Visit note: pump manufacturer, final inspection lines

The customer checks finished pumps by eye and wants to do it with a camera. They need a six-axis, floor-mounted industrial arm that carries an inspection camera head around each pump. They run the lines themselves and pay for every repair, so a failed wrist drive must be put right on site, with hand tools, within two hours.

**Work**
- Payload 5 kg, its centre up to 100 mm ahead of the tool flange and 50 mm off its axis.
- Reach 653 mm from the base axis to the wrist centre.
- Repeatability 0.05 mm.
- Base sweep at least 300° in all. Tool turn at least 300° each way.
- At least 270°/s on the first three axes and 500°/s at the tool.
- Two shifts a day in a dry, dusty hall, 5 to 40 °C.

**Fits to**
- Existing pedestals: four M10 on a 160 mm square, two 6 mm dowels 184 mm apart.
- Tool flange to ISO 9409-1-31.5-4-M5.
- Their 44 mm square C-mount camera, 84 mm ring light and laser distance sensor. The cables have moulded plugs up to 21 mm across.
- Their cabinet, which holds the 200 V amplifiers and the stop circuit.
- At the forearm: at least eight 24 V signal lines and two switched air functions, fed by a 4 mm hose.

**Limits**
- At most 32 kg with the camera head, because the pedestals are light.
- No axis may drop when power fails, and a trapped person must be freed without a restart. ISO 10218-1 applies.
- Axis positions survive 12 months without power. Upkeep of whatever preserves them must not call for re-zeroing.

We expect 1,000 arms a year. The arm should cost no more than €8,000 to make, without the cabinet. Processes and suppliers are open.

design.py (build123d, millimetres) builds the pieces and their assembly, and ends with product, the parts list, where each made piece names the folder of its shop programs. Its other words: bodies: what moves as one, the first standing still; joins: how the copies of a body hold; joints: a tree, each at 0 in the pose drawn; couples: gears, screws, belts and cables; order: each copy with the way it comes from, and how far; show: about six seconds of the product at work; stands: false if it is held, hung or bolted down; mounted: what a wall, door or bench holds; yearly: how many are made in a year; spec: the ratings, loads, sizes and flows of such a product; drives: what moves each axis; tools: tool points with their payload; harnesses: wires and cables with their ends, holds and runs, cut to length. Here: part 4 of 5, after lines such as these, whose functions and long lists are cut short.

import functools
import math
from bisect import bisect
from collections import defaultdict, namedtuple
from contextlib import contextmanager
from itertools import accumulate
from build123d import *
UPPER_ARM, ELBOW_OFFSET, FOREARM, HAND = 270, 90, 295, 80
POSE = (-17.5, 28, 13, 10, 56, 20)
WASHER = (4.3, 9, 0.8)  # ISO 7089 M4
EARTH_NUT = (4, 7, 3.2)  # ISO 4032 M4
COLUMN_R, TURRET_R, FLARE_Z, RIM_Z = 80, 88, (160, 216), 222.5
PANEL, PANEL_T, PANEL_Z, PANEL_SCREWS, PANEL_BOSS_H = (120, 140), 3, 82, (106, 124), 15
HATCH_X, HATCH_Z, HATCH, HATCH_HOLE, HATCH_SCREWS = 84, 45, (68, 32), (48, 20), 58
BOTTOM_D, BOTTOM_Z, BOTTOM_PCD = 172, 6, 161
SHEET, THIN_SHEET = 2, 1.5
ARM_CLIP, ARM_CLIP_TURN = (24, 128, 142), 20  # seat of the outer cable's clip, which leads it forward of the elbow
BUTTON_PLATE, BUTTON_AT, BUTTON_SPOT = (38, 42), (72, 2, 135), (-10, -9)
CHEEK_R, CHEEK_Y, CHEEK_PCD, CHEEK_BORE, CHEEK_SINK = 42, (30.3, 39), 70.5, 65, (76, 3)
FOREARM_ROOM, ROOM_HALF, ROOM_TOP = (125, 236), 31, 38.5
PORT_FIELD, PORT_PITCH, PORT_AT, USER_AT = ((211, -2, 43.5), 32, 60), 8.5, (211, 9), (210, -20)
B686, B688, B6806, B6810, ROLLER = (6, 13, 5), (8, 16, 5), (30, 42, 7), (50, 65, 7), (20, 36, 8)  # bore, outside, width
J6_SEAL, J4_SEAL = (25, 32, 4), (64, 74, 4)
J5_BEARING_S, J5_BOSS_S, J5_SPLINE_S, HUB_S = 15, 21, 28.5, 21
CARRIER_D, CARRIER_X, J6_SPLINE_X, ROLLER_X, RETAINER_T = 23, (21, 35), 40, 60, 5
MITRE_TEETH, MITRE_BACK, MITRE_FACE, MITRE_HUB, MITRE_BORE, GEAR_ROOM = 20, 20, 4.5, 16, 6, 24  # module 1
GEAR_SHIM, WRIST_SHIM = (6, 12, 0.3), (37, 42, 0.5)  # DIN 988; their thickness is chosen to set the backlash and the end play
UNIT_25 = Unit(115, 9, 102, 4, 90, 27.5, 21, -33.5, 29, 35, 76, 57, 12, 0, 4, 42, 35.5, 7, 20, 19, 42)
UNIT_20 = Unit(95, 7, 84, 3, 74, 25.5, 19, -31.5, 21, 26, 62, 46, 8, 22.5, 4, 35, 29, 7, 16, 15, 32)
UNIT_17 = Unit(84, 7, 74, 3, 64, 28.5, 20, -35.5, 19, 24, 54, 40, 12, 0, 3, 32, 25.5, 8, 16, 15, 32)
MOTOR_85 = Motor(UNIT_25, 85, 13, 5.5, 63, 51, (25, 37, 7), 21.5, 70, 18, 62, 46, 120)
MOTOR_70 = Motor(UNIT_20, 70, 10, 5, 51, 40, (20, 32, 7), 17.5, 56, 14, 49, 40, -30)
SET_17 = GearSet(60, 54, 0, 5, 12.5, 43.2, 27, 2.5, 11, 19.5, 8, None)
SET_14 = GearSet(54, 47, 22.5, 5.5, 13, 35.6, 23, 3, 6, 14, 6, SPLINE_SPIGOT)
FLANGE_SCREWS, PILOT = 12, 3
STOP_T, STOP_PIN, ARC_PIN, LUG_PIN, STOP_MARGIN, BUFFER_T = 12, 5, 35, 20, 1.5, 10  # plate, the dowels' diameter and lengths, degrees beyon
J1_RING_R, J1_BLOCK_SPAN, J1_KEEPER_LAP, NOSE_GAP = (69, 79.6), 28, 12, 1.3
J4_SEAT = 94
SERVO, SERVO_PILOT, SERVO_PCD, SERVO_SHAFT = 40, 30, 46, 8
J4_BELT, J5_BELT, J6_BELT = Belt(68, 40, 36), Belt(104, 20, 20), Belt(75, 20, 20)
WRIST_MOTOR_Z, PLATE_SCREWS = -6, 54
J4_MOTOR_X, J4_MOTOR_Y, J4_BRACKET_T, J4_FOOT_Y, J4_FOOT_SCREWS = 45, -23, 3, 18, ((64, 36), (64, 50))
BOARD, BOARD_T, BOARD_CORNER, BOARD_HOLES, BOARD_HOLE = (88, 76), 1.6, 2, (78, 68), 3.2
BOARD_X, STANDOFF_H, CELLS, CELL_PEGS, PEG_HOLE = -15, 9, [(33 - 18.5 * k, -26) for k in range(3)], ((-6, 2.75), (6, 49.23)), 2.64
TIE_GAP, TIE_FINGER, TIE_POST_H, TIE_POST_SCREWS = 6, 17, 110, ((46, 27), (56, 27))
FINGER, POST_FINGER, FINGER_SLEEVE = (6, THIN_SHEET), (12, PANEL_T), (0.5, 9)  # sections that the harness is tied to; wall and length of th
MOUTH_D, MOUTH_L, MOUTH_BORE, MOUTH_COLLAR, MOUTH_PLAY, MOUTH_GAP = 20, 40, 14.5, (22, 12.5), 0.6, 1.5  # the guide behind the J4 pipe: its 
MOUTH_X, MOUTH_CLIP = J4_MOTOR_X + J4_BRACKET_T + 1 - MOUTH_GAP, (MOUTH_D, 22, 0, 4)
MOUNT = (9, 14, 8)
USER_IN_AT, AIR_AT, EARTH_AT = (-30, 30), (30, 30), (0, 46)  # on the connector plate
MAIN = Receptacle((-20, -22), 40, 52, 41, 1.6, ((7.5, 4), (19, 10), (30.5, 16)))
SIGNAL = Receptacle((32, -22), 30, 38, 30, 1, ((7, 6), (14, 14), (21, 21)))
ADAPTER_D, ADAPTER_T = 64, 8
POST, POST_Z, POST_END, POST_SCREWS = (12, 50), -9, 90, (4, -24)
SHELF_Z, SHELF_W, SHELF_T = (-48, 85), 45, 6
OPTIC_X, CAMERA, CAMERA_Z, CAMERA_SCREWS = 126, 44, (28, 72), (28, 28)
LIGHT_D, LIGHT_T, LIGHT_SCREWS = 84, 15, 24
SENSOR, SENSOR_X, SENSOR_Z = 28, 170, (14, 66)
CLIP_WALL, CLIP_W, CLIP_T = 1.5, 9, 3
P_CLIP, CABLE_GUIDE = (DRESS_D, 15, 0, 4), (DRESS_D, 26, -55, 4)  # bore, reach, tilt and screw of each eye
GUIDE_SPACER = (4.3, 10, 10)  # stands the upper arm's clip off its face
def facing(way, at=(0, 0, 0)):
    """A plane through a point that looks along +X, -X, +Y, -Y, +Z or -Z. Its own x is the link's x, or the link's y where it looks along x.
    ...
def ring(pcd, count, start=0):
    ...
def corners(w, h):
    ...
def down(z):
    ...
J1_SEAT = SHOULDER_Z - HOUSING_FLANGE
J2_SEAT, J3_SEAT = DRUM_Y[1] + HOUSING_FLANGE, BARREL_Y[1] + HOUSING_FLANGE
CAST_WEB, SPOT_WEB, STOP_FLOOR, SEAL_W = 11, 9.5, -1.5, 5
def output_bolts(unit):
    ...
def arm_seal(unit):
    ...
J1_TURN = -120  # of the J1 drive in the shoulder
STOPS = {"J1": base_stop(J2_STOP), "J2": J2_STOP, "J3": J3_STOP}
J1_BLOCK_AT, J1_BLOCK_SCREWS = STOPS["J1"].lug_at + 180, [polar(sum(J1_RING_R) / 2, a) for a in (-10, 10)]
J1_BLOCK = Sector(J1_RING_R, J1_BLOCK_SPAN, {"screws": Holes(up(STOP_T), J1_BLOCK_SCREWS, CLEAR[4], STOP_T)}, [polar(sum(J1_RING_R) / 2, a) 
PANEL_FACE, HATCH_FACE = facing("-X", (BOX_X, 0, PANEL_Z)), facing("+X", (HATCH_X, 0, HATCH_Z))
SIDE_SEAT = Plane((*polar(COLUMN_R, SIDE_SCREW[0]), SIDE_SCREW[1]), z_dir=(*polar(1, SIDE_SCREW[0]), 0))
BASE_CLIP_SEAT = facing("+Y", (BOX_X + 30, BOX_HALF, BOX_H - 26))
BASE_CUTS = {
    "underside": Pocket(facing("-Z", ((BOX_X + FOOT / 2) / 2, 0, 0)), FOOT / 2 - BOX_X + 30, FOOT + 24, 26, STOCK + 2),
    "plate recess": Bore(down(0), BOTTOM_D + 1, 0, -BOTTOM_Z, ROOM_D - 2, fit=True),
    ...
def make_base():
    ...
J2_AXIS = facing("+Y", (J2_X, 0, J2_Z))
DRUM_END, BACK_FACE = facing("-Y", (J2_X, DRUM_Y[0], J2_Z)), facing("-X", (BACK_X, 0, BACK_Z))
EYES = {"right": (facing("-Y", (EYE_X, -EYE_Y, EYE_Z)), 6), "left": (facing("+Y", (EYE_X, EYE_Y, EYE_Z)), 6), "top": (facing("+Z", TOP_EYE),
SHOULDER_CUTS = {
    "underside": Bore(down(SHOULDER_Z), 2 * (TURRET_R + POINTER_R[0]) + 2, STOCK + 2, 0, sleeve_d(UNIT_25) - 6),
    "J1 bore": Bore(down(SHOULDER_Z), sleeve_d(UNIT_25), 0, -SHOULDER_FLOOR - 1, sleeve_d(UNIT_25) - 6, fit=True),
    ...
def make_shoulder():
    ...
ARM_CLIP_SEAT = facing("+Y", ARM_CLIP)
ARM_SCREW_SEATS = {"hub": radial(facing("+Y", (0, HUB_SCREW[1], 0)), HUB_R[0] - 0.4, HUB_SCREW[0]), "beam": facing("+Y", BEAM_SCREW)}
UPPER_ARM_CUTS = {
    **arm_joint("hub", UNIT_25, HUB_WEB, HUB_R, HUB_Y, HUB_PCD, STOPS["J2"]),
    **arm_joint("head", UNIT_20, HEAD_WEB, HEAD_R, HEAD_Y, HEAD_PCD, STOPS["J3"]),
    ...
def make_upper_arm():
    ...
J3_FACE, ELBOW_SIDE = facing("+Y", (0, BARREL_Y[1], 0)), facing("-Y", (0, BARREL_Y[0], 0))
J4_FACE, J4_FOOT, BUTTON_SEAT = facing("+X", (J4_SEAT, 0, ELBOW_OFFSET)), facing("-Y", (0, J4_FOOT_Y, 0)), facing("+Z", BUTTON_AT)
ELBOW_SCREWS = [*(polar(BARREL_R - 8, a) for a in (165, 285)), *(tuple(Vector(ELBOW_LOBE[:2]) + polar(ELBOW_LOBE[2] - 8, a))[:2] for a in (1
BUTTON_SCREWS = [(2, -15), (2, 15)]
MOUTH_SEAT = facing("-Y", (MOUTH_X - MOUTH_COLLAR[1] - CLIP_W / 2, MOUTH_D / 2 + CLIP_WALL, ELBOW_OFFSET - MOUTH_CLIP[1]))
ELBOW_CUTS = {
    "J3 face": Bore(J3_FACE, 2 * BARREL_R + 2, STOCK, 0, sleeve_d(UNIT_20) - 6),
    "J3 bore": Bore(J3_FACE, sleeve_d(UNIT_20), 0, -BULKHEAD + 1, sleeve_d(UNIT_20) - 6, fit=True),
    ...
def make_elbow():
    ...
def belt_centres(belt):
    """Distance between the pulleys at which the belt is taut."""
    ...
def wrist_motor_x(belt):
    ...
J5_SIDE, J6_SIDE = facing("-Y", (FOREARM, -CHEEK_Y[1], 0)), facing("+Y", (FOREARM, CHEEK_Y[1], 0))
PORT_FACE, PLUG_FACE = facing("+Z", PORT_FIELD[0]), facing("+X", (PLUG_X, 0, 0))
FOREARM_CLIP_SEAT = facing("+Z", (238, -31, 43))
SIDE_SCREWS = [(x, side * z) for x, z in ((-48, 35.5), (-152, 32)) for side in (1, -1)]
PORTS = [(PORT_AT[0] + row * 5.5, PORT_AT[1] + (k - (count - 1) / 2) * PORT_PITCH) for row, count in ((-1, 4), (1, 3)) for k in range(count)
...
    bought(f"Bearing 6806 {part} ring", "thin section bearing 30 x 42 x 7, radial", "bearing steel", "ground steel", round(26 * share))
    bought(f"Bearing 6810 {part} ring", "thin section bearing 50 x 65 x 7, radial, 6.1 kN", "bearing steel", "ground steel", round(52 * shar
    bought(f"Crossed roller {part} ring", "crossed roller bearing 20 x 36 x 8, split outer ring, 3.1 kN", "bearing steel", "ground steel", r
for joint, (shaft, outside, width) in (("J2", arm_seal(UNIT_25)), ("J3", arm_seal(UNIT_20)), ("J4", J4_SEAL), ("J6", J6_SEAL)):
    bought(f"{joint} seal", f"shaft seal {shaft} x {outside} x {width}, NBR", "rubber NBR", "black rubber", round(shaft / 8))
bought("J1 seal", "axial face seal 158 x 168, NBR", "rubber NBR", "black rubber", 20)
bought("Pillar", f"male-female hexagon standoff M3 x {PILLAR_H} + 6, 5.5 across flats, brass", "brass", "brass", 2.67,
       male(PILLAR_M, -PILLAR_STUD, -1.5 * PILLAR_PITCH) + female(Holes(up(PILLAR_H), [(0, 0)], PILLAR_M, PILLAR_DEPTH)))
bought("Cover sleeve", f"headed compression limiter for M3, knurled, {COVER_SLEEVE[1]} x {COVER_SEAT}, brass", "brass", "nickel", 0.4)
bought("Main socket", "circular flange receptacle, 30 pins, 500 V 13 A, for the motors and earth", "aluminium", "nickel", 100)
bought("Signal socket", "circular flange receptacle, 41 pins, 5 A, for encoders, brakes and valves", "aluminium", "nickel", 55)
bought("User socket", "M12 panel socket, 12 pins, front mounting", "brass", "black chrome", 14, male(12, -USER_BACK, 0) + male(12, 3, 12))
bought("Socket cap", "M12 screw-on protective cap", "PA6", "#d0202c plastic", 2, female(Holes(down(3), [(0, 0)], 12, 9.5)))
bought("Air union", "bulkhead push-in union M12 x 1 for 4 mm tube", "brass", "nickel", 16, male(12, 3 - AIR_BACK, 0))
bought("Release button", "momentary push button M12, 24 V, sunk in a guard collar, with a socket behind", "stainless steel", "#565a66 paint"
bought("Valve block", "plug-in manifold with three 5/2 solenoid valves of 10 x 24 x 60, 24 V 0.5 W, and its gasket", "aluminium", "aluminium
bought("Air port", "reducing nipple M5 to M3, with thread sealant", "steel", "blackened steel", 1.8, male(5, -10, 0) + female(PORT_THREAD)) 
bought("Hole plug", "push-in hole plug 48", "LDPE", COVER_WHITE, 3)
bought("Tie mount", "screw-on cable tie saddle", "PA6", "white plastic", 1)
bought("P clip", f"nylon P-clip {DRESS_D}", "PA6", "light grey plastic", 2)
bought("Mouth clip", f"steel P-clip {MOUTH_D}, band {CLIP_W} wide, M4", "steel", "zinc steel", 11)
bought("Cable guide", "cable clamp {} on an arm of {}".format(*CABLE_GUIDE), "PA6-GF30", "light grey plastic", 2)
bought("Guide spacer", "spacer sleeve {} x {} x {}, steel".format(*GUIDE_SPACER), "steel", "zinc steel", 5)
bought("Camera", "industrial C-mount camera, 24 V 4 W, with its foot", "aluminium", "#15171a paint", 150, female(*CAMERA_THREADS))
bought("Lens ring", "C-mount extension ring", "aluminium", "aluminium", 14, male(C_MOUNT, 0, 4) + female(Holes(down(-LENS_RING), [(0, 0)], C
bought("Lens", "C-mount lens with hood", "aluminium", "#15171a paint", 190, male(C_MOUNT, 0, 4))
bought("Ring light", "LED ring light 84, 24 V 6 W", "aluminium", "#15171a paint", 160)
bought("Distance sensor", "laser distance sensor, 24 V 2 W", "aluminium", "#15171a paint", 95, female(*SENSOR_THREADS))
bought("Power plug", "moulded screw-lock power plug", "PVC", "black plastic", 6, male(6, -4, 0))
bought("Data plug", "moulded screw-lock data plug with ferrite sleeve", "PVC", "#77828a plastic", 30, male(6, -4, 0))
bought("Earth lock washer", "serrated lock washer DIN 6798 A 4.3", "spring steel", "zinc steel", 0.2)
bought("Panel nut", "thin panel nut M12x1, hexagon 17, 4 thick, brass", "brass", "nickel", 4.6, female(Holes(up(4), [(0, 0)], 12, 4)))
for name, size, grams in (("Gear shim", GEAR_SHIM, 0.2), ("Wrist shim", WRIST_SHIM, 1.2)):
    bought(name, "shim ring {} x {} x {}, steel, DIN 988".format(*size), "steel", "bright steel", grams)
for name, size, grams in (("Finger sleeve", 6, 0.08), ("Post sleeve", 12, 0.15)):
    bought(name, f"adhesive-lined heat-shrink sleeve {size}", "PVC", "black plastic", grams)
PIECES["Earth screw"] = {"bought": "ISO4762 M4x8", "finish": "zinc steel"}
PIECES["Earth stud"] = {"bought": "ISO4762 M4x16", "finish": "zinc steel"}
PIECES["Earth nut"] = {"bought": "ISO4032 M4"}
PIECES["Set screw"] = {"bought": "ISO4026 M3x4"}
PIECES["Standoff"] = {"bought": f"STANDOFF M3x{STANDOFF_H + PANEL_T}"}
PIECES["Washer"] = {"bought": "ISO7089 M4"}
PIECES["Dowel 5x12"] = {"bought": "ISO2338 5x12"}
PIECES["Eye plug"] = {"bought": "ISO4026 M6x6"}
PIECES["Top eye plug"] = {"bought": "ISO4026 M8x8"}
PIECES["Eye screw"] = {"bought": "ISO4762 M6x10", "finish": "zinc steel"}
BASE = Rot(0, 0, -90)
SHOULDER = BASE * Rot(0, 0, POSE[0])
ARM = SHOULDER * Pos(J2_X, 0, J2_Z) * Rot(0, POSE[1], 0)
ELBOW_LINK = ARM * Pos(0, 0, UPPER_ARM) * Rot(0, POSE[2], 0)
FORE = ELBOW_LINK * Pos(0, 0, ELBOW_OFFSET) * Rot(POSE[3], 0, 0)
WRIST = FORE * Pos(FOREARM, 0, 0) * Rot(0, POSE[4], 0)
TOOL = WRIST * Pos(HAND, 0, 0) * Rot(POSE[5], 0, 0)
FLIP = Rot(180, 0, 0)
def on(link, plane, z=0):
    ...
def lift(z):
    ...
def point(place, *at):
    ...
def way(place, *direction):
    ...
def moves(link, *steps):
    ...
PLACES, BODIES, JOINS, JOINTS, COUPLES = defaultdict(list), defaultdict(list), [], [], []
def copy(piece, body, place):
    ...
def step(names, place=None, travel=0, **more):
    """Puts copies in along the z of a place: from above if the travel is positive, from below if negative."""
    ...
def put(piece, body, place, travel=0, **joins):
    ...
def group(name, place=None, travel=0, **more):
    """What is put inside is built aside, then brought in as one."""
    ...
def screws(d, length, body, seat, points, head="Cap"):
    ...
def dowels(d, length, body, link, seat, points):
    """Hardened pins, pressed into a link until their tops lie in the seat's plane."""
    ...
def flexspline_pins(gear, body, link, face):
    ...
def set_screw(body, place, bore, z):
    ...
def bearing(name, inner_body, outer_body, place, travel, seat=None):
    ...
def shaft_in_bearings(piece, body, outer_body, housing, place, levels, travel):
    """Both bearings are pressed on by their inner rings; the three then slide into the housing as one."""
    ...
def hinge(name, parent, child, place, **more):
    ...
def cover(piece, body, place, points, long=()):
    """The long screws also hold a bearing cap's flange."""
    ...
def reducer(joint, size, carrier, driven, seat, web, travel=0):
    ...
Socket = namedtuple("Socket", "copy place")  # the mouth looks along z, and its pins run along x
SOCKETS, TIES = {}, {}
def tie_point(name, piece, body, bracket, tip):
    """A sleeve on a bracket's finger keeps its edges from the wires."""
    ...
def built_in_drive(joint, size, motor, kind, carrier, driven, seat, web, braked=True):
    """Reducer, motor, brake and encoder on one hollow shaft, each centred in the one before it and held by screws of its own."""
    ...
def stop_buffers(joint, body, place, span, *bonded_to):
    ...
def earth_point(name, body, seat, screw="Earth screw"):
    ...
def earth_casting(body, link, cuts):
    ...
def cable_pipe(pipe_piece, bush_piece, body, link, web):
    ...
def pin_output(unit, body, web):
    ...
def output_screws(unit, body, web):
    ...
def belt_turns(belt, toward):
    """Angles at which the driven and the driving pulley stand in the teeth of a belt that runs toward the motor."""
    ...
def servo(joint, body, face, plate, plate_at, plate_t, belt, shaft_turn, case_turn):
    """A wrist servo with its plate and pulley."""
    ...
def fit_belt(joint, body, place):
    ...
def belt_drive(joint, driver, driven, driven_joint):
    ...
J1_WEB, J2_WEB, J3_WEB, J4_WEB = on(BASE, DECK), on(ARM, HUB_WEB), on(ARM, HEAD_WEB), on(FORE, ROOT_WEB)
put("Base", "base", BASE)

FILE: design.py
earth_casting("base", BASE, BASE_CUTS)
cable_pipe("Large pipe", "Large pipe bush", "base", "Base-1", J1_WEB)
track = J1_WEB * lift(STOP_FLOOR)
seat = track * Rot(0, 0, J1_BLOCK_AT)
dowels(STOP_PIN, LUG_PIN, "base", "Base-1", seat * lift(STOP_T), J1_BLOCK.pins)
block, lug = put("J1 stop block", "base", seat, 35), put("J1 stop lug", "base", track * Rot(0, 0, STOPS["J1"].lug_at), 35)
stop_buffers("J1", "base", seat, J1_BLOCK_SPAN, block, lug)
step([copy("Washer", "base", seat * Pos(*p, STOP_T)) for p in J1_BLOCK_SCREWS], seat, 6)  # they leave the ring free under the keeper
put("J1 stop keeper", "base", seat * lift(STOP_T + WASHER[2]), 20)
screws(4, 25, "base", seat * lift(STOP_T + WASHER[2] + PANEL_T), J1_BLOCK_SCREWS)
put("J1 seal", "base", BASE * lift(RIM_Z), 110, press="Base-1")
with group("shoulder", BASE, 140):
    put("Shoulder", "shoulder", SHOULDER)
    for piece, (seat, _) in zip(("Eye plug", "Eye screw", "Top eye plug"), EYES.values()):
        put(piece, "shoulder", on(SHOULDER, seat), 12)
    built_in_drive("J1", "25", MOTOR_85, "Large", "shoulder", "base", on(SHOULDER, down(J1_SEAT)) * Rot(0, 0, J1_TURN), J1_WEB, braked=False)
    seat = on(SHOULDER, J2_AXIS, J2_SEAT)
    built_in_drive("J2", "25", MOTOR_85, "Large", "shoulder", "upper arm", seat, J2_WEB)
    earth_casting("shoulder", SHOULDER, SHOULDER_CUTS)
output_screws(UNIT_25, "base", J1_WEB)

# ---- Upper arm
with group("upper arm", J2_WEB, -140):
    put("Upper arm", "upper arm", ARM)
    for joint, name, unit, web, tube, bush in (("J2", "hub", UNIT_25, J2_WEB, "Large pipe", "Large pipe bush"), ("J3", "head", UNIT_20, J3_WEB, "J3 pipe", "Small pipe bush")):
        seat, lug = web * lift(STOP_FLOOR) * Rot(0, 0, STOPS[joint].lug_at), STOPS[joint].lug
        dowels(STOP_PIN, LUG_PIN, "upper arm", "Upper arm-1", seat * lift(STOP_T), lug.pins)
        put(f"{joint} stop lug", "upper arm", seat, 35)
        screws(4, 16, "upper arm", seat * FLIP * lift(SPOT_WEB + STOP_FLOOR), [(u, -v) for u, v in lug.screws["screw"].points])
        put(f"{joint} seal", "upper arm", web * lift(UPPER_ARM_CUTS[f"{name} seal seat"].top) * FLIP, -12, press="Upper arm-1")
        cable_pipe(tube, bush, "upper arm", "Upper arm-1", web)
        hole = UPPER_ARM_CUTS[f"{name} tie mount"]
        seat = on(ARM, hole.plane) * Pos(*hole.points[0])
        TIES[name] = Socket(put("Tie mount", "upper arm", seat, 30), seat * lift(MOUNT[2] + TIE_GAP) * Rot(90, 0, 0))
        screws(3, 6, "upper arm", seat * lift(2.5), [(0, 0)], "Button")
    earth_casting("upper arm", ARM, UPPER_ARM_CUTS)
    screws(4, 6, "upper arm", on(ARM, ARM_SCREW_SEATS["hub"]), [(0, 0)], "Button")
    screws(3, 6, "upper arm", on(ARM, ARM_SCREW_SEATS["beam"]), [(0, 0)], "Button")
output_screws(UNIT_25, "upper arm", J2_WEB)

# ---- Elbow
J4_TOWARD = math.degrees(math.atan2(J4_MOTOR_Z - ELBOW_OFFSET, J4_MOTOR_Y))
J4_TURN, J4_MOTOR_TURN = belt_turns(J4_BELT, J4_TOWARD)
with group("elbow", J3_WEB, 135):
    put("Elbow", "elbow", ELBOW_LINK)
    earth_casting("elbow", ELBOW_LINK, ELBOW_CUTS)
    seat = on(ELBOW_LINK, J4_FACE)
    with group("J4 reducer", seat, 70):
        turned = seat * Rot(0, 0, J4_TURN)
        reducer("J4", "17", "elbow", "forearm", (seat, turned), J4_WEB)
        put("J4 pulley", "J4 input", turned, -10)
        screws(3, 10, "J4 input", on(turned, down(J4_PULLEY_Z + J4_PULLEY.cuts["heads"].depth)), ring(UNIT_17.in_pcd, 6))
    screws(3, 16, "elbow", seat * lift(UNIT_17.flange), ring(UNIT_17.pcd, FLANGE_SCREWS))
    fit_belt("J4", "elbow", seat * lift(J4_MOTOR_X + J4_BRACKET_T + PULLEY_MID - J4_SEAT) * Rot(0, 0, J4_TOWARD))  # it hangs on this pulley until the servo comes
    seat = on(ELBOW_LINK, MOUTH_SEAT) * Rot(0, 0, 90)
    with group("pipe mouth", path=moves(ELBOW_LINK, (0, -12, 0), (0, 0, -30), (0, -70, 0))):
        mouth = put("Pipe mouth", "elbow", on(ELBOW_LINK, facing("-X", (MOUTH_X, 0, ELBOW_OFFSET))))
        JOINS.append([step([copy("Mouth clip", "elbow", seat)], J4_WEB, MOUTH_L)[0], mouth, "clamp"])
    screws(4, 12, "elbow", seat * lift(CLIP_T), [(0, 0)], "Sems")  # tightened with a mandrel through the reducer
    built_in_drive("J3", "20", MOTOR_70, "J3", "elbow", "upper arm", on(ELBOW_LINK, HUB_AXIS, J3_SEAT), J3_WEB)
output_screws(UNIT_20, "upper arm", J3_WEB)

# ---- Forearm
with group("forearm", J4_WEB, -80):
    put("Forearm", "forearm", FORE)
    earth_casting("forearm", FORE, FOREARM_CUTS)
    put("J4 seal", "forearm", J4_WEB * lift(BOSS_FACE) * FLIP, -10, press="Forearm-1")
    cable_pipe("J4 pipe", "Small pipe bush", "forearm", "Forearm-1", J4_WEB)
seat = J4_WEB * FLIP * lift(UNIT_17.web) * Rot(0, 0, -90)
bolts = output_bolts(UNIT_17)
screws(3, 12, "forearm", seat, bolts[:2] + bolts[3:-2] + bolts[-1:])
pin_output(UNIT_17, "forearm", J4_WEB)
tie_point("forearm", "Finger sleeve", "forearm", put("Forearm tie bracket", "forearm", seat, 230), seat * lift(TIE_FINGER))
screws(3, 14, "forearm", seat * lift(THIN_SHEET), [bolts[2], bolts[-2]])
put("Hole plug", "forearm", on(FORE, PLUG_FACE), 110, snap="Forearm-1")
seat = FORE * Pos(*USER_AT, PORT_FACE.origin.Z)
SOCKETS["user out"] = Socket(put("User socket", "forearm", seat, 15), seat * lift(-USER_BACK) * FLIP)
put("Socket cap", "forearm", seat, 15)

# ---- The harness is drawn in here; valves and button are plugged to it before they go in
VALVE_AT, seat = FORE * Pos(*PORT_AT, ROOM_TOP), FORE * lift(PORT_FACE.origin.Z)
step([copy("Valve block", "forearm", VALVE_AT)], path=moves(FORE, (0, 0, -6), (9, 0, 0), (0, 0, -24), (0, 70, 0)))
step([copy("Air port", "forearm", seat * Pos(*p)) for p in PORTS], seat, 15)
seat = on(ELBOW_LINK, BUTTON_SEAT)
with group("button", seat, 20):
    put("Button plate", "elbow", seat)
    face = seat * Pos(*BUTTON_SPOT, PANEL_T)
    SOCKETS["button"] = Socket(put("Release button", "elbow", face, 20), face * lift(-BUTTON_BACK) * FLIP)
BUTTON_SCREW = screws(3, 8, "elbow", seat * lift(PANEL_T), BUTTON_SCREWS, "Button")[0]

# ---- The J4 servo goes straight in through the elbow's side opening, once the harness lies behind it
with group("J4 servo", on(ELBOW_LINK, ELBOW_SIDE), 80):
    seat = on(ELBOW_LINK, J6_AXIS, J4_MOTOR_X)
    driver = servo("J4", "elbow", seat * Pos(J4_MOTOR_Y, J4_MOTOR_Z), "J4 bracket", seat, J4_BRACKET_T, J4_BELT, J4_MOTOR_TURN, 90)
J4_SERVO_SCREW = screws(4, 12, "elbow", on(ELBOW_LINK, J4_FOOT, J4_BRACKET_T), J4_FOOT_SCREWS, "Sems")[0]
belt_drive("J4", driver, "J4 pulley-1", "J4 input")

# ---- Wrist and the J5 gear
RIGHT, LEFT, SNOUT = FORE * Pos(FOREARM, 0, 0) * J5_AXIS.location, FORE * Pos(FOREARM, 0, 0) * HUB_AXIS.location, on(WRIST, J6_AXIS)
J5_TOWARD = math.degrees(math.atan2(WRIST_MOTOR_Z, wrist_motor_x(J5_BELT)))
J6_TOWARD = math.degrees(math.atan2(-WRIST_MOTOR_Z, wrist_motor_x(J6_BELT)))
(J5_TURN, J5_MOTOR_TURN), (PINION_TURN, J6_MOTOR_TURN) = belt_turns(J5_BELT, J5_TOWARD), belt_turns(J6_BELT, J6_TOWARD)
with group("wrist", on(FORE, J6_AXIS), 100):
    put("Wrist", "wrist", WRIST)
    bearing("Bearing 6810", "forearm", "wrist", RIGHT * lift(J5_BEARING_S), 20, "Wrist-1")
    bearing("Bearing 686", "J5 input", "wrist", RIGHT * lift(J5_BOSS_S - B686[2]), 20, "Wrist-1")
    put("Wrist shim", "wrist", LEFT * lift(HUB_S - WRIST_SHIM[2]), 15)
    bearing("Bearing 6806", "forearm", "wrist", LEFT * lift(HUB_S), 15, "Wrist-1")
put("J5 journal", "forearm", RIGHT, 30)
put("Flexspline 17", "wrist", on(WRIST, J5_AXIS, J5_SPLINE_S), 25)
screws(3, 8, "wrist", on(WRIST, J5_AXIS, J5_BOSS_S + SET_17.boss_t), ring(SET_17.boss_pcd, 6))
flexspline_pins(SET_17, "wrist", "Wrist-1", on(WRIST, J5_AXIS, J5_BOSS_S + SET_17.boss_t))
put("Circular spline 17", "forearm", RIGHT * lift(J5_SPLINE_S), 15)
turned = RIGHT * Rot(0, 0, J5_TURN)
with group("J5 shaft", RIGHT, 30):
    put("J5 shaft", "J5 input", turned)
    put("Wave generator 17", "J5 input", turned * lift(J5_SPLINE_S), -22, glue="J5 shaft-1")
    JOINS.append([bearing("Bearing 688", "J5 input", "forearm", RIGHT * lift(OUTER_688_S), 20, "J5 cap-1"), "J5 shaft-1", "press"])
    put("J5 cap", "forearm", RIGHT, 25)

screws(3, 16, "forearm", RIGHT * lift(CHEEK_Y[1]), J5_CAP.cuts["spline screws"].points)
screws(3, 8, "forearm", RIGHT * lift(CHEEK_Y[1]), CHEEK_HOLES.points[1:])
J5_PULLEY = put("Plain pulley 20T", "J5 input", turned * lift(HUB_END), 14)
set_screw("J5 input", turned, SERVO_SHAFT, HUB_END + PULLEY_MID)
hinge("J5 input", "forearm", "J5 input", RIGHT * lift(CHEEK_SEAT))
COUPLES.append({"follows": "J5 input", "drive": "J5", "ratio": 80, "between": ["Wave generator 17-1", "Flexspline 17-1"], "unit": True})

# ---- Flange unit and the J6 input
OUTPUT = on(TOOL, J6_AXIS, -HAND)
with group("flange unit", SNOUT, 50):
    put("Tool flange", "flange", OUTPUT)
    with group("retainer", SNOUT, -20):
        put("J6 retainer", "wrist", SNOUT)
        put("J6 seal", "wrist", SNOUT * lift(RETAINER_END) * FLIP, -10, press="J6 retainer-1")
    bearing("Crossed roller", "flange", "wrist", SNOUT * lift(ROLLER_X), -14)
    put("J6 housing", "wrist", SNOUT, -14)
    put("J6 clamp ring", "flange", OUTPUT, -25)
    put("Flexspline 14", "flange", OUTPUT * lift(J6_SPLINE_END) * FLIP, 25)
    seat = on(OUTPUT, down(CLAMP_X - SET_14.boss_t))
    screws(3, 16, "flange", seat, ring(SET_14.boss_pcd, 6))  # class 12.9, 2 N m
    flexspline_pins(SET_14, "flange", "Tool flange-1", seat)
    put("Circular spline 14", "wrist", SNOUT * lift(J6_SPLINE_END) * FLIP, 12)
    turned = SNOUT * Rot(0, 0, 180 / MITRE_TEETH - PINION_TURN + POSE[4])
    with group("J6 input", SNOUT, -20):
        put("J6 carrier", "wrist", SNOUT)
        shaft = shaft_in_bearings("J6 shaft", "J6 input", "wrist", "J6 carrier-1", turned, CARRIER_688_X, 35)
        put("Wave generator 14", "J6 input", turned * lift(J6_SPLINE_END) * FLIP, -15, glue=shaft)
        put("Gear shim", "J6 input", turned * lift(MITRE_BACK), -14)
        put("Mitre gear", "J6 input", turned, -16)
        set_screw("J6 input", turned, MITRE_BORE, MITRE_SCREW.plane.origin.Z)
    seat = SNOUT * lift(RETAINER_END - J6_RETAINER.cuts["heads"].depth)
    screws(3, 35, "wrist", seat, J6_SHORT)
screws(3, 45, "wrist", seat, J6_LONG)
turned = LEFT * Rot(0, 0, PINION_TURN)
with group("J6 pinion", LEFT, 40):
    put("J6 hub", "forearm", LEFT)
    shaft_in_bearings("Pinion shaft", "J6 pinion", "forearm", "J6 hub-1", turned, (HUB_S, OUTER_688_S), -35)
    put("Gear shim", "J6 pinion", turned * lift(MITRE_BACK), -14)
    put("Mitre gear", "J6 pinion", turned, -16)
    set_screw("J6 pinion", turned, MITRE_BORE, MITRE_SCREW.plane.origin.Z)
    J6_PULLEY = put("Plain pulley 20T", "J6 pinion", turned * lift(HUB_END), 14)
    set_screw("J6 pinion", turned, SERVO_SHAFT, HUB_END + PULLEY_MID)
screws(3, 8, "forearm", LEFT * lift(CHEEK_Y[1]), CHEEK_HOLES.points[1:])
hinge("J6 input", "wrist", "J6 input", SNOUT * lift(CARRIER_X[1]))
hinge("J6 pinion", "wrist", "J6 pinion", LEFT * lift(HUB_S))  # it runs in the forearm, on the J5 axis; its turn is counted from the wrist
COUPLES.append({"follows": "J6 input", "drive": "J6", "ratio": -50, "between": ["Wave generator 14-1", "Flexspline 14-1"], "unit": True})
COUPLES.append({"follows": "J6 pinion", "drive": "J6 input", "ratio": -1, "between": ["Mitre gear-2", "Mitre gear-1"]})

# ---- Wrist servos and their belts
WRIST_DRIVES = (("J5", RIGHT, J5_BELT, J5_TOWARD, J5_MOTOR_TURN, 90, J5_PULLEY, "J5 input"), ("J6", LEFT, J6_BELT, J6_TOWARD, J6_MOTOR_TURN, 180, J6_PULLEY, "J6 pinion"))
for joint, side, belt, toward, motor_turn, case_turn, driven, driven_joint in WRIST_DRIVES:
    seat = side * Pos(*polar(belt_centres(belt), toward), CHEEK_Y[1])
    with group(f"{joint} servo", side, 80):
        driver = servo(joint, "forearm", seat, "Motor plate", seat, SHEET, belt, motor_turn, case_turn)
    screws(4, 10, "forearm", seat * lift(SHEET), ring(PLATE_SCREWS, 2, 90), "Sems")
    fit_belt(joint, "forearm", side * lift(HUB_END + PULLEY_MID) * Rot(0, 0, toward))
    belt_drive(joint, driver, driven, driven_joint)

# ---- Bottom plate with the encoder board, connector plate, covers
with group("bottom plate", BASE, -140):
    seat = BASE * lift(BOTTOM_Z - PANEL_T)
    put("Bottom plate", "base", seat)
    for x, y in corners(*BOARD_HOLES):
        put("Standoff", "base", seat * Pos(BOARD_X + x, y), -16, press="Bottom plate-1")
    seat = BASE * Pos(BOARD_X, 0, BOTTOM_Z + STANDOFF_H) * Rot(0, 0, 180)  # the cells are changed from behind, one at a time, so that no count is lost
    put("Encoder board", "base", seat, 20)
    screws(3, 6, "base", seat * lift(BOARD_T), corners(*BOARD_HOLES))
    seat = BASE * lift(BOTTOM_Z) * Rot(0, 0, 90)
    post = put("Tie post", "base", seat, 40)
    screws(3, 6, "base", seat * lift(POST_FINGER[1]), TIE_POST_SCREWS)
    tie_point("base", "Post sleeve", "base", post, seat * lift(TIE_POST_H) * Rot(0, 0, 90))
screws(4, 8, "base", on(BASE, down(BOTTOM_Z - PANEL_T)), BASE_CUTS["plate screws"].points, "Button")
screws(4, 6, "base", on(BASE, SIDE_SEAT), [(0, 0)], "Button")
PANEL_AT = on(BASE, PANEL_FACE, PANEL_T)
with group("connector plate", PANEL_AT, 30):
    put("Connector plate", "base", on(BASE, PANEL_FACE))
    for name, piece, at, back in (("main", "Main socket", MAIN.at, MAIN_BACK), ("signal", "Signal socket", SIGNAL.at, MAIN_BACK),
                                  ("user in", "User socket", USER_IN_AT, USER_BACK), ("air in", "Air union", AIR_AT, AIR_BACK)):
        SOCKETS[name] = Socket(put(piece, "base", PANEL_AT * Pos(*at), 22), PANEL_AT * Pos(*at, -back) * FLIP)
    screws(3, 6, "base", PANEL_AT * lift(3), receptacle_holes(MAIN) + receptacle_holes(SIGNAL))
    put("Socket cap", "base", PANEL_AT * Pos(*USER_IN_AT), 15)
    for at in (USER_IN_AT, AIR_AT):
        put("Panel nut", "base", on(BASE, PANEL_FACE) * Pos(*at) * FLIP, 16)
    earth_point("earth", "base", on(BASE, PANEL_FACE) * Pos(*EARTH_AT) * FLIP, "Earth stud")
    for piece, z in (("Earth nut", 0), ("Washer", EARTH_NUT[2]), ("Earth nut", EARTH_NUT[2] + WASHER[2])):  # the second nut takes the cell's bonding lead
        put(piece, "base", PANEL_AT * Pos(*EARTH_AT, z), 15)
screws(4, 10, "base", PANEL_AT, corners(*PANEL_SCREWS), "Button")
put("Hatch", "base", on(BASE, HATCH_FACE), 10)
screws(3, 8, "base", on(BASE, HATCH_FACE, THIN_SHEET), ring(HATCH_SCREWS, 2), "Button")
cover("Shoulder cap", "shoulder", on(SHOULDER, DRUM_END), SHOULDER_CAP.screws)
cover("Shoulder cover", "shoulder", on(SHOULDER, BACK_FACE), SHOULDER_COVER.screws)
cover("Hub cover", "upper arm", on(ARM, UPPER_ARM_CUTS["hub rim"].plane), HUB_COVER.screws)
cover("Head cover", "upper arm", on(ARM, UPPER_ARM_CUTS["head rim"].plane), HEAD_COVER.screws)
cover("Elbow cover", "elbow", on(ELBOW_LINK, ELBOW_SIDE), ELBOW_SCREWS)
for side in (J5_SIDE, J6_SIDE):
    cover("Forearm cover", "forearm", on(FORE, side), SIDE_SCREWS, FOREARM_COVER.screws[:1])

# ---- Camera head and the clips of its cable
HEAD_AT = on(TOOL, J6_AXIS)
with group("camera post", HEAD_AT, 15):
    put("Tool adapter", "flange", HEAD_AT)
    put("Dowel 5x12", "flange", HEAD_AT * Pos(*TOOL_DOWEL[0], -5), -12, press="Tool adapter-1")
    put("Camera post", "flange", HEAD_AT, 10)
    heads = ADAPTER.cuts["heads"]
    screws(4, 12, "flange", on(HEAD_AT, heads.plane, -heads.depth), heads.points)
screws(5, 14, "flange", HEAD_AT * lift(ADAPTER_T), TOOL_SCREWS)
for size in ("M3x10", "M3x12", "M3x35", "M3x45", "M4x12", "M5x14"):
    PIECES[f"Cap screw {size}"]["finish"] = "zinc steel"
put("Camera shelf", "flange", HEAD_AT * lift(POST_END), 10)
screws(4, 16, "flange", HEAD_AT * lift(POST_END + SHELF_T), POST_CUTS["shelf screws"].points, "Button")
with group("camera", HEAD_AT, 20):
    put("Camera", "flange", TOOL)
    put("Lens ring", "flange", TOOL * Pos(OPTIC_X, 0, CAMERA_Z[0]), -10)
    put("Lens", "flange", TOOL * Pos(OPTIC_X, 0, CAMERA_Z[0] - LENS_RING), -10)
    seat = on(TOOL, J5_AXIS, CAMERA / 2)
    put("Sensor strap", "flange", seat, 10)
    step([copy("Distance sensor", "flange", TOOL)], HEAD_AT, 40)
    screws(3, 8, "flange", seat * lift(PANEL_T), STRAP_HOLES)
    for name, piece, at, z, length in (("camera power", "Power plug", CAMERA_PORTS[0], CAMERA_Z[1], POWER_PLUG), ("camera data", "Data plug", CAMERA_PORTS[1], CAMERA_Z[1], DATA_PLUG),
                                       ("sensor", "Data plug", SENSOR_PORT, SENSOR_Z[1], DATA_PLUG)):
        SOCKETS[name] = Socket(put(piece, "flange", TOOL * Pos(*at, z), 10), TOOL * Pos(*at, z + length))
screws(4, 12, "flange", on(TOOL, CAMERA_THREADS[0].plane, SHELF_T), CAMERA_THREADS[0].points)
seat = TOOL * Pos(OPTIC_X, 0, SHELF_Z[0])
put("Ring light", "flange", seat, -10)
screws(3, 20, "flange", on(seat, down(-LIGHT_T)), LIGHT_HOLES)
put("Guide spacer", "upper arm", on(ARM, ARM_CLIP_SEAT), 15)
for link, piece, eye, length, seat in (("base", "P clip", P_CLIP, 10, on(BASE, BASE_CLIP_SEAT) * Rot(0, 0, 130)),
                                       ("upper arm", "P clip", P_CLIP, 20, on(ARM, ARM_CLIP_SEAT, GUIDE_SPACER[2]) * Rot(0, 0, ARM_CLIP_TURN)),
                                       ("forearm", "Cable guide", CABLE_GUIDE, 10, on(FORE, FOREARM_CLIP_SEAT) * Rot(0, 0, -90))):
    TIES[f"{link} clip"] = Socket(put(piece, link, seat, 15), seat * clip_eye(*eye[:3]))
    screws(4, length, link, seat * lift(CLIP_T), [(0, 0)], "Sems")


# ======== Wiring
# The cabinet holds the supplies, the six servo amplifiers and the stop circuit. A stop slows all axes under control, then cuts the amplifiers' power and lets the brakes close.
# Without power, each amplifier's dynamic brake shorts its motor through resistors; that stops J1, which carries no weight and has no holding brake.
#   200 V three-phase from each amplifier: J1 and J2 2.6 A (7.8 peak), J3 1.5 A (4.5), J4 and J5 1 A (3), J6 0.6 A (1.8); U, V, W and PE from the main socket to each motor.
#   All that is under 50 V comes through the signal socket.
#   24 V 1.5 A from the brake outputs: a pair to each brake of J2 to J6. The release button's pair goes to a 24 V input.
#   24 V 0.1 A from three outputs: the valves, with one return.
#   5 V 0.7 A from the amplifiers, fused at 1 A on the encoder board; 3.6 V 0.6 mA from its three cells, whose voltage the encoders report.
#   Each encoder has both rails and a screened data pair to its amplifier. The drains pass through the board and are earthed in the cabinet.
#   Base, shoulder, upper arm, elbow, forearm and the connector plate each have an earth screw, and an unbroken wire to it from the main socket, of under 0.06 ohm.
#   Ten user lines of 24 V 0.5 A run from socket to socket. The camera head takes 24 V 0.5 A and its data through the outer cable.
def encoder_nets(axis):
    return ["+5V", "GND", "VBAT", "SCREEN", f"D{axis}+", f"D{axis}-"]


def trunk_pin(axis, pin):
    """Where an encoder's pin lies on the board's 30-way plug: the 5 V pairs come first, then cells and screens, then the data."""
    return 10 * ((pin - 1) // 2) + 2 * (axis - 2) + (pin - 1) % 2 + 1


LINK_NETS = ["+5V_IN", "GND"] * 2 + ["SCREEN"] * 6 + [net for axis in (2, 3, 4, 5, 6, 1) for net in encoder_nets(axis)[4:]]
PHASES = {1: (22, 2.6), 2: (22, 2.6), 3: (24, 1.5), 4: (26, 1), 5: (26, 1), 6: (26, 0.6)}  # AWG, amps
BRAKE_AMPS = {2: 0.45, 3: 0.35, 4: 0.25, 5: 0.25, 6: 0.25}
WIRES, PAIRS, SOCKET_NETS = [], [], defaultdict(list)


def terminal(name, by, pins=(), **more):
    on_copy, place = SOCKETS[name]
    cups = {"pins": {str(k): point(place, *p) for k, p in enumerate(pins, 1)}} if pins else {}
    return {"on": on_copy, "by": by, "at": point(place), "out": way(place), "row": way(place, 1, 0, 0), **cups, **more}


def tie(name, kind="tie", beside=(0, 0, 0)):
    return {kind: TIES[name].copy, "at": point(TIES[name].place, *beside), "along": way(TIES[name].place)}


def led(link, *points):
    return [point(link, *p) for p in points]


def next_pin(socket, net):
    SOCKET_NETS[socket].append(net)
    return len(SOCKET_NETS[socket])


def feed(socket, net, to, gauge, colour, amps):
    WIRES.append([net, f"{socket}.{next_pin(socket, net)}", to, f"AWG{gauge} PTFE torsion 600 V {colour}", amps])


def data_pair(axis, start, start_pins, end, end_pins, single=False):
    """J3 and J4 twist the harness by 1080 and 1500 degrees a metre, too much for a pair in one jacket. There each data line is a core in a served screen of its own; both screens end in one tail."""
    cores = [[net, str(a), str(b), colour, 0.02] for net, a, b, colour in zip(encoder_nets(axis)[3:], start_pins, end_pins, ("grey", "blue", "violet"))]
    if single:
        PAIRS.extend({"kind": f"{len(part)}x0.08 screened torsion robot cable, {what}", "d": 1.2, "from": start, "to": end, "cores": part}
                     for part, what in ((cores[:2], "one core and its screen"), (cores[2:], "one core")))
    else:
        PAIRS.append({"kind": "3x0.08 screened torsion robot cable, a twisted pair and its drain", "d": 1.8, "from": start, "to": end, "cores": cores})


SOCKETS["valves"] = Socket("Valve block-1", on(VALVE_AT, facing("-X", VALVE_LEADS)))
SOCKETS["air out"] = Socket("Valve block-1", on(VALVE_AT, facing("-X", VALVE_INLET)))
USER_PAIR_AT = (170, -23, 30)
SOCKETS["user plug"], SOCKETS["user lead"] = (Socket("Forearm-1", on(FORE, facing(side, USER_PAIR_AT))) for side in ("-X", "+X"))
ENDS = {"main": terminal("main", "solder", receptacle_pins(MAIN)), "signal": terminal("signal", "solder", receptacle_pins(SIGNAL)),
        "user in": terminal("user in", "solder", USER_PINS), "user plug": terminal("user plug", "DF11 2x5", mates="User.user lead"),
        "valves": terminal("valves", "JST GH 4"), "button": terminal("button", "JST PH 2", keyed="a marked sleeve"),
        **{name: terminal(name, "ring M4", out=out, row=way(SOCKETS[name].place))
           for name, out in (("earth", way(BASE)), ("base earth", way(BASE)), ("shoulder earth", way(SHOULDER, -2, 0, -1)), ("upper arm earth", way(ARM, -2, 1, 4)),
                             ("elbow earth", way(ELBOW_LINK, 4, 0, 1)), ("forearm earth", way(FORE, -2, 0, -1)))},
        **{name: {"board": "Encoder board-1", "ref": ref} for name, ref in (("link", "J1"), ("encoders", "J2"), ("encoder", "J3"))}}
for axis, (gauge, amps) in PHASES.items():
    power, brake, encoder = (f"J{axis} {part}" for part in ("power", "brake", "encoder"))
    marked = {"keyed": "sleeves with the axis number", **({"after": J4_SERVO_SCREW} if axis == 4 else {})}
    ENDS[power], ENDS[encoder] = terminal(power, "Micro-Fit 2x2" if axis < 4 else "Micro-Fit 2x3", **marked), terminal(encoder, "JST GH 6", **marked)
    for pin, net, colour in zip((1, 2, 3, 4) if axis < 4 else (1, 2, 4, 5), (f"U{axis}", f"V{axis}", f"W{axis}", "PE"), ("red", "white", "black", "green-yellow")):
        feed("main", net, f"{power}.{pin}", gauge, colour, 0 if net == "PE" else amps)
    if brake in SOCKETS:
        ENDS[brake] = terminal(brake, "JST PH 2", **marked)
    for pin, pole in enumerate("+-" if axis in BRAKE_AMPS else "", 1):
        feed("signal", f"BRAKE{axis}{pole}", f"{brake}.{pin}" if brake in SOCKETS else f"{power}.{3 * pin}", 28, "yellow", BRAKE_AMPS[axis])
    plug, pins = ("encoders", [trunk_pin(axis, pin) for pin in range(1, 7)]) if axis > 1 else ("encoder", range(1, 7))
    for pin, (net, colour) in enumerate(zip(encoder_nets(axis), ("red", "black", "brown"))):
        WIRES.append([net, f"{plug}.{pins[pin]}", f"{encoder}.{pin + 1}", f"AWG28 PTFE torsion 600 V {colour}", 0.12 if pin < 2 else 0.02])
    data_pair(axis, plug, pins[3:], encoder, (4, 5, 6), single=axis > 2)
for axis in PHASES:
    link_pins = [LINK_NETS.index("SCREEN") + axis, *(LINK_NETS.index(net) + 1 for net in encoder_nets(axis)[4:])]
    data_pair(axis, "signal", [next_pin("signal", net) for net in encoder_nets(axis)[3:]], "link", link_pins)
for pin, net in enumerate(LINK_NETS[:4], 1):
    feed("signal", net, f"link.{pin}", 26, ("black", "red")[pin % 2], 0.35)
for pin, net in enumerate(("VALVE1", "VALVE2", "VALVE3", "VALVE_RETURN"), 1):
    feed("signal", net, f"valves.{pin}", 30, "orange", 0.06)
for pin, net in enumerate(("RELEASE+", "RELEASE-"), 1):
    feed("signal", net, f"button.{pin}", 30, "grey", 0.01)
for name, gauge in (("earth", 18), ("base earth", 18), ("shoulder earth", 22), ("upper arm earth", 22), ("elbow earth", 20), ("forearm earth", 20)):
    feed("main", "PE", f"{name}.1", gauge, "green-yellow", 0)


def user_lines(start, end):
    return [[f"USER{pin}", f"{start}.{pin}", f"{end}.{pin}", "AWG30 PTFE torsion 600 V white", 0.5] for pin in range(1, 11)]


# The harness is finished and tested on its board, then greased and drawn in from the base, one plug behind the other.
# It is tied untwisted with each joint in the middle of its travel.
ARM_RUNS = [
    ["main", 75, "earth"],
    ["main", 200, *led(BASE, (-95, -28, 98), (-60, -30, 66), (-75, -24, 42), (-112, -16, 42)), "base earth"],
    {"via": ["signal", 245, *led(BASE, (-90, 26, 96), (-45, -14, 70), (10, -40, 72), (26, -12, 62)), "link"], "cover": "ties"},  # the slack lets the connector plate swing aside
    {"via": ["signal", 225, *led(BASE, (-88, 20, 104), (-45, -26, 84), (4, -36, 62), (12, -8, 72)), "base"], "cover": "ties"},

    {"via": ["main", 215, *led(BASE, (-85, -24, 96), (-40, -42, 72), (8, -34, 54), (10, -8, 68)), "base"], "cover": "ties"},
    {"via": ["user in", 230, *led(BASE, (-60, -44, 52), (5, -48, 50), (16, -20, 58), (6, -4, 80)), "base"], "cover": "ties"},
    ["encoders", 92, "base"],
    ["encoder", 100, *led(BASE, (20, -16, 60)), "base"],
    ["base", 250, "J1"],
    ["J1", 85, *led(SHOULDER, (-10, -20, 350)), "J1 power"],
    ["J1", 62, *led(SHOULDER, (10, 2, 350)), "J1 encoder"],
    {"via": ["J1", 72, *led(SHOULDER, (2, -3, 353), (17, -24, 359)), "J2 fork", 72, *led(SHOULDER, (52, -52, 343), (74, -53, 336)), "J2"], "cover": "ties"},
    ["J2 fork", 52, *led(SHOULDER, (49, -42, 358)), "J2 power"],
    ["J2 fork", 66, *led(SHOULDER, (56, -42, 328)), "J2 encoder"],
    ["J2 fork", 62, *led(SHOULDER, (48, -42, 330)), "J2 brake"],
    ["J2 fork", 52, *led(SHOULDER, (46, -52, 354), (54, -59, 368)), "shoulder earth"],
    ["hub", 75, *led(ARM, (12, 120, 58), (32, 120, 44)), "upper arm earth"],
    ["J2", 186, *led(ARM, (0, 40, 0), (0, 98, 0), (0, 119, 14)), "hub"],
    {"via": ["hub", 202, *led(ARM, (0, 112, 100), (0, 104, 180)), "head"], "cover": "ties"},
    ["head", 169, *led(ARM, (0, 105, UPPER_ARM - 13), (0, 84, UPPER_ARM), (0, 30, UPPER_ARM)), "J3"],
    ["J3", 68, *led(ELBOW_LINK, (-4, -55, 0), (-20, -59, 0), (-35, -54, 0)), "J4"],
    ["J3", 65, *led(ELBOW_LINK, (16, -52, -14)), "J3 power"],
    ["J3", 58, *led(ELBOW_LINK, (-10, -52, -9)), "J3 brake"],
    ["J3", 58, *led(ELBOW_LINK, (-3, -54, -12)), "J3 encoder"],
    ["J3", 62, *led(ELBOW_LINK, (2, -56, -10), (-1, -56, -28)), "elbow earth"],
    ["J3", 68, *led(ELBOW_LINK, (0, -55, 12), (-14, -56, 34)), "J4 power"],
    ["J3", 88, *led(ELBOW_LINK, (3, -55, 14), (-10, -56, 48)), "J4 encoder"],
    ["J4", 186, *led(ELBOW_LINK, (-44, -20, 8), (-42, 4, 28), (-30, 16, 50), (-12, 19, 74), (5, 16, 96), (16, 6, 109)), "roof", 45, *led(ELBOW_LINK, (48, -5, 119)), "button"],
    ["J4", 270, *led(ELBOW_LINK, (-42, -22, 4), (-42, -2, 22), (-35, 7, 46), (-21, 6, 66), (-8, 2, 82), (6, -1, 88), (36, 0, 88)), *led(FORE, (110, 0, -1)), "forearm"],
    ["forearm", 62, *led(FORE, (144, 6, -5), (141, 12, -18), (133, 20, -18), (138, 27, -12)), "J5 power"],
    ["forearm", 42, *led(FORE, (143, 7, 0), (143, 20, 0)), "J5 encoder"],
    ["forearm", 63, *led(FORE, (143, 7, 5), (144, 22, 9), (151, 32, 9), (152, 41, 12)), "forearm earth"],
    ["forearm", 118, *led(FORE, (143, -7, 6), (150, -20, 18), (175, -27, 19), (205, -27, 21), (216, -22, 23)), "J6 power"],
    ["forearm", 100, *led(FORE, (143, -6, 7), (151, -16, 18), (175, -20, 18), (198, -21, 20)), "J6 encoder"],
    ["forearm", 64, *led(FORE, (143, -5, 7), (152, -11, 19)), "valves"],
    ["forearm", 57, *led(FORE, (142, -8, 9), (145, -19, 24)), "user plug"],
]
HOLDS = {**{name: tie(name) for name in ("base", "J1", "J2", "hub", "head", "J3", "J4", "forearm")}, "J2 fork": {"at": point(SHOULDER, 33, -38, 352), "along": way(SHOULDER, 7, -6, -3)},
         "roof": {"by": "tape", "on": "Elbow-1", "at": point(ELBOW_LINK, 25, -2, 117.5), "along": way(ELBOW_LINK, 5, -1, 3), "after": BUTTON_SCREW}}
HARNESSES = [{"name": "Arm", "after": "Socket cap-1", "ends": ENDS, "holds": HOLDS, "runs": ARM_RUNS, "wires": WIRES + user_lines("user in", "user plug"), "cables": PAIRS}]
HARNESSES.append({  # the forearm's socket comes with leads, which get their housing once it is screwed in
    "name": "User", "after": "Socket cap-1", "wires": user_lines("user lead", "user out"),
    "ends": {"user out": terminal("user out", "lead", USER_PINS), "user lead": terminal("user lead", "DF11 2x5", mates="Arm.user plug", fitted_in_place=True)},
    "runs": [["user out", 41, *led(FORE, (200, -22, 27)), "user lead"]]})
HARNESSES.append({  # the hose slides beside the wires and is tied only once, so that two joints share each long length
    "name": "Air", "after": "Socket cap-1", "ends": {name: terminal(name, "fitting") for name in ("air in", "air out")}, "holds": {"hub": tie("hub", beside=(-7, -3, 0))},
    "runs": [["air in", 684, *led(BASE, (-80, 34, 56), (-35, 38, 64), (-2, 30, 90), (3, 16, 140), (3, 6, 195)),
              *led(SHOULDER, (5, 3, 240), (5, -2, 285), (3, -4, 320), (9, -16, 345), (30, -40, 343), (52, -47, 340), (68, -30, 338)), *led(ARM, (-6, 40, 0), (-6, 98, -1), (-7, 119, 12)), "hub",
              762, *led(ARM, (-9, 116, 100), (0, 116, 180), (10, 114, UPPER_ARM - 40), (10, 112, UPPER_ARM - 16), (5, 100, UPPER_ARM - 3), (3, 84, UPPER_ARM - 4)),
              *led(ELBOW_LINK, (-2, 25, -4), (-5, -30, 0), (-14, -48, 7), (-32, -44, 12), (-37, -20, 18), (-32, 6, 36), (-24, 14, 58), (-10, 9, 80), (8, 3, 92), (36, 1, 94)),
              *led(FORE, (115, 0, 4.5), (129, -4, 9), (140, -11, 19), (160, -12, 30)), "air out"]],
    "cables": [{"kind": "PU hose", "d": 4, "from": "air in", "to": "air out"}]})

# The camera's cables are clamped on upper arm and forearm, so no slack can creep along: the bow over the elbow serves J3 and J4, the one behind the wrist J5 and J6
HEAD_PLUGS = ("camera power", "camera data", "sensor")
HARNESSES.append({
    "name": "Camera",
    "ends": {"cell": {"by": "open", "at": point(TIES["base clip"].place, 0, 0, -60), "out": way(TIES["base clip"].place), "fitted_in_place": True}, **{name: terminal(name, "mould") for name in HEAD_PLUGS}},
    "holds": {**{name: tie(name, "by") for name in ("base clip", "upper arm clip", "forearm clip")},
              "post": {"tie": "Camera post-1", "at": point(TOOL, 54, POST[0] / 2 + 3.5, POST_Z - POST[1] / 2 - 3.5), "along": way(TOOL, 1, 0, 0)}},
    "runs": [{"via": ["cell", 61, "base clip", 725, *led(BASE, (-40, 125, 80), (60, 160, 40), (150, 150, 90)), *led(ARM, (89, 169, -61), (59, 162, 34)), "upper arm clip",
                      625, *led(ELBOW_LINK, (75, 138, -13), (91, 129, 93), (116, 119, 174), (144, 97, 218), (177, 65, 228), (209, 20, 210), (228, -25, 175)), "forearm clip",
                      550, *led(FORE, (255, -77, 16), (216, -92, -30), (166, -105, -81), (172, -111, -137), (233, -71, -138), (294, -16, -113)), "post"], "cover": "braid"},
             *(["post", length, *led(TOOL, (105, 32, -32), (152 + 4 * k, 42, -20), (152 + 5 * k, 33, 40), (148 + 6 * k, 28, 110), (132 + 14 * k, 16, 152)), name]
               for k, (name, length) in enumerate(zip(HEAD_PLUGS, (345, 335, 340))))],
    "cables": [{"kind": kind, "d": d, "from": "cell", "to": name, "amps": 0.5}
               for name, (kind, d) in zip(HEAD_PLUGS, (("4x0.14 robot cable", 3.9), *[("4x0.14 screened robot cable", 4.4)] * 2))]})
SOCKETS["light"] = Socket("Ring light-1", TOOL * Pos(OPTIC_X, LIGHT_D / 2 - 8, SHELF_Z[0]))
SOCKETS["light output"] = Socket("Camera-1", on(TOOL, facing("+Y", (OPTIC_X, CAMERA / 2, CAMERA_Z[0] + 8))))
HARNESSES.append({"name": "Light", "ends": {"light": terminal("light", "lead"), "light output": terminal("light output", "mould")},
                  "runs": [["light", 105, *led(TOOL, (OPTIC_X, 42, 18)), "light output"]],
                  "cables": [{"kind": "2x0.14 cable", "d": 3, "from": "light", "to": "light output", "amps": 0.25}]})


def copies(piece, shape):
    return [place * shape for place in PLACES[piece]]


if __name__ == "__main__":
    assembly = Compound(children=[
        *copies("Base", make_base()),  # Base
        *copies("Large pipe bush", make_large_pipe_bush()),  # Large pipe bush
        *copies("Large pipe", make_large_pipe()),  # Large pipe
        *copies("Spring pin 4x12", make_spring_pin(4, 12)),  # Spring pin 4x12
        *copies("Dowel 5x20", make_dowel(5, 20)),  # Dowel 5x20
        *copies("J1 stop block", make_j1_stop_block()),  # J1 stop block
        *copies("J1 stop lug", make_j1_stop_lug()),  # J1 stop lug
        *copies("J1 buffer", make_j1_buffer()),  # J1 buffer
        *copies("Washer", make_ring(*WASHER)),  # Washer
        *copies("J1 stop keeper", make_j1_stop_keeper()),  # J1 stop keeper
        *copies("Cap screw M4x25", make_cap_screw(4, 25)),  # Cap screw M4x25
        *copies("J1 seal", make_face_seal()),  # J1 seal
        *copies("Shoulder", make_shoulder()),  # Shoulder
        *copies("Eye plug", make_set_screw(6, 6)),  # Eye plug
        *copies("Eye screw", make_cap_screw(6, 10)),  # Eye screw
        *copies("Top eye plug", make_set_screw(8, 8)),  # Top eye plug
        *copies("Dowel 5x35", make_dowel(5, 35)),  # Dowel 5x35
        *copies("Reducer 25 housing", make_reducer_housing(UNIT_25)),  # Reducer 25 housing
        *copies("Reducer 25 output", make_reducer_output(UNIT_25)),  # Reducer 25 output
        *copies("Reducer 25 input", make_reducer_input(UNIT_25)),  # Reducer 25 input
        *copies("Large rotor shaft", make_large_rotor_shaft()),  # Large rotor shaft
        *copies("Cap screw M3x25", make_cap_screw(3, 25)),  # Cap screw M3x25
        *copies("Rotor 85", make_rotor(MOTOR_85)),  # Rotor 85
        *copies("Bearing 6805 inner ring", make_inner_ring(*MOTOR_85.bearing)),  # Bearing 6805 inner ring
        *copies("Bearing 6805 outer ring", make_outer_ring(*MOTOR_85.bearing)),  # Bearing 6805 outer ring
        *copies("Large motor housing", make_large_motor_housing()),  # Large motor housing
        *copies("Stator 85 stack", make_stator_stack(MOTOR_85)),  # Stator 85 stack
        *copies("Stator 85 windings", make_windings(MOTOR_85)),  # Stator 85 windings
        *copies("Stator 85 socket", make_motor_socket(MOTOR_85)),  # Stator 85 socket
        *copies("Encoder spacer", make_encoder_spacer()),  # Encoder spacer
        *copies("Encoder 46 body", make_encoder_body(MOTOR_85)),  # Encoder 46 body
        *copies("Encoder 46 disc", make_encoder_disc(MOTOR_85)),  # Encoder 46 disc
        *copies("Cap screw M2.5x8", make_cap_screw(2.5, 8)),  # Cap screw M2.5x8
        *copies("Cap screw M3x8", make_cap_screw(3, 8)),  # Cap screw M3x8
        *copies("Set screw", make_set_screw(3, 4)),  # Set screw
        *copies("Pillar", make_pillar()),  # Pillar
        *copies("Large tie bracket", make_large_tie_bracket()),  # Large tie bracket
        *copies("Cap screw M4x20", make_cap_screw(4, 20)),  # Cap screw M4x20
        *copies("J1 stop arc", make_j1_stop_arc()),  # J1 stop arc
        *copies("Cap screw M4x35", make_cap_screw(4, 35)),  # Cap screw M4x35
        *copies("Brake 70 body", make_brake_body(MOTOR_85)),  # Brake 70 body
        *copies("Brake 70 disc", make_brake_disc(MOTOR_85)),  # Brake 70 disc
        *copies("Brake 70 hub", make_brake_hub(MOTOR_85)),  # Brake 70 hub
        *copies("J2 stop arc", make_j2_stop_arc()),  # J2 stop arc
        *copies("J2 buffer", make_j2_buffer()),  # J2 buffer
        *copies("Earth lock washer", make_earth_lock_washer()),  # Earth lock washer
        *copies("Earth screw", make_cap_screw(4, 8)),  # Earth screw
        *copies("Sems screw M4x14", make_sems_screw(4, 14)),  # Sems screw M4x14
        *copies("Upper arm", make_upper_arm()),  # Upper arm
        *copies("J2 stop lug", make_j2_stop_lug()),  # J2 stop lug
        *copies("Cap screw M4x16", make_cap_screw(4, 16)),  # Cap screw M4x16
        *copies("J2 seal", make_lip_seal(*arm_seal(UNIT_25))),  # J2 seal
        *copies("Tie mount", make_tie_mount()),  # Tie mount
        *copies("Button screw M3x6", make_button_screw(3, 6)),  # Button screw M3x6
        *copies("J3 stop lug", make_j3_stop_lug()),  # J3 stop lug
        *copies("J3 seal", make_lip_seal(*arm_seal(UNIT_20))),  # J3 seal
        *copies("Small pipe bush", make_small_pipe_bush()),  # Small pipe bush
        *copies("J3 pipe", make_j3_pipe()),  # J3 pipe
        *copies("Button screw M4x6", make_button_screw(4, 6)),  # Button screw M4x6
        *copies("Elbow", make_elbow()),  # Elbow
        *copies("Reducer 17 housing", make_reducer_housing(UNIT_17)),  # Reducer 17 housing
        *copies("Reducer 17 output", make_reducer_output(UNIT_17)),  # Reducer 17 output
        *copies("Reducer 17 input", make_reducer_input(UNIT_17)),  # Reducer 17 input
        *copies("J4 pulley", make_j4_pulley()),  # J4 pulley
        *copies("Cap screw M3x10", make_cap_screw(3, 10)),  # Cap screw M3x10
        *copies("Cap screw M3x16", make_cap_screw(3, 16)),  # Cap screw M3x16
        *copies("J4 belt", make_belt(J4_BELT)),  # J4 belt
        *copies("Reducer 20 housing", make_reducer_housing(UNIT_20)),  # Reducer 20 housing
        *copies("Reducer 20 output", make_reducer_output(UNIT_20)),  # Reducer 20 output
        *copies("Reducer 20 input", make_reducer_input(UNIT_20)),  # Reducer 20 input
        *copies("J3 rotor shaft", make_j3_rotor_shaft()),  # J3 rotor shaft
        *copies("Rotor 70", make_rotor(MOTOR_70)),  # Rotor 70
        *copies("Bearing 6804 inner ring", make_inner_ring(*MOTOR_70.bearing)),  # Bearing 6804 inner ring
        *copies("Bearing 6804 outer ring", make_outer_ring(*MOTOR_70.bearing)),  # Bearing 6804 outer ring
        *copies("J3 motor housing", make_j3_motor_housing()),  # J3 motor housing
        *copies("Stator 70 stack", make_stator_stack(MOTOR_70)),  # Stator 70 stack
        *copies("Stator 70 windings", make_windings(MOTOR_70)),  # Stator 70 windings
        *copies("Stator 70 socket", make_motor_socket(MOTOR_70)),  # Stator 70 socket
        *copies("Brake 56 body", make_brake_body(MOTOR_70)),  # Brake 56 body
        *copies("Brake 56 disc", make_brake_disc(MOTOR_70)),  # Brake 56 disc
        *copies("Brake 56 hub", make_brake_hub(MOTOR_70)),  # Brake 56 hub
        *copies("Cap screw M3x20", make_cap_screw(3, 20)),  # Cap screw M3x20
        *copies("Encoder 40 body", make_encoder_body(MOTOR_70)),  # Encoder 40 body
        *copies("Encoder 40 disc", make_encoder_disc(MOTOR_70)),  # Encoder 40 disc
        *copies("J3 tie bracket", make_j3_tie_bracket()),  # J3 tie bracket
        *copies("J3 stop arc", make_j3_stop_arc()),  # J3 stop arc
        *copies("Cap screw M3x30", make_cap_screw(3, 30)),  # Cap screw M3x30
        *copies("J3 buffer", make_j3_buffer()),  # J3 buffer
        *copies("Forearm", make_forearm()),  # Forearm
        *copies("J4 seal", make_lip_seal(*J4_SEAL)),  # J4 seal
        *copies("J4 pipe", make_j4_pipe()),  # J4 pipe
        *copies("Spring pin 3x12", make_spring_pin(3, 12)),  # Spring pin 3x12
        *copies("Forearm tie bracket", make_forearm_tie_bracket()),  # Forearm tie bracket
        *copies("Finger sleeve", make_finger_sleeve(*FINGER)),  # Finger sleeve
        *copies("Cap screw M3x14", make_cap_screw(3, 14)),  # Cap screw M3x14
        *copies("Cap screw M3x12", make_cap_screw(3, 12)),  # Cap screw M3x12
        *copies("Pipe mouth", make_pipe_mouth()),  # Pipe mouth
        *copies("Mouth clip", make_clip(*MOUTH_CLIP)),  # Mouth clip
        *copies("Hole plug", make_hole_plug()),  # Hole plug
        *copies("User socket", make_user_socket()),  # User socket
        *copies("Socket cap", make_socket_cap()),  # Socket cap
        *copies("Valve block", make_valve_block()),  # Valve block
        *copies("Air port", make_air_port()),  # Air port
        *copies("Button plate", make_button_plate()),  # Button plate
        *copies("Release button", make_release_button()),  # Release button
        *copies("Button screw M3x8", make_button_screw(3, 8)),  # Button screw M3x8
        *copies("Servo case", make_servo_case(100)),  # Servo case
        *copies("Servo brake", make_servo_brake(100)),  # Servo brake
        *copies("Servo encoder", make_servo_encoder(100)),  # Servo encoder
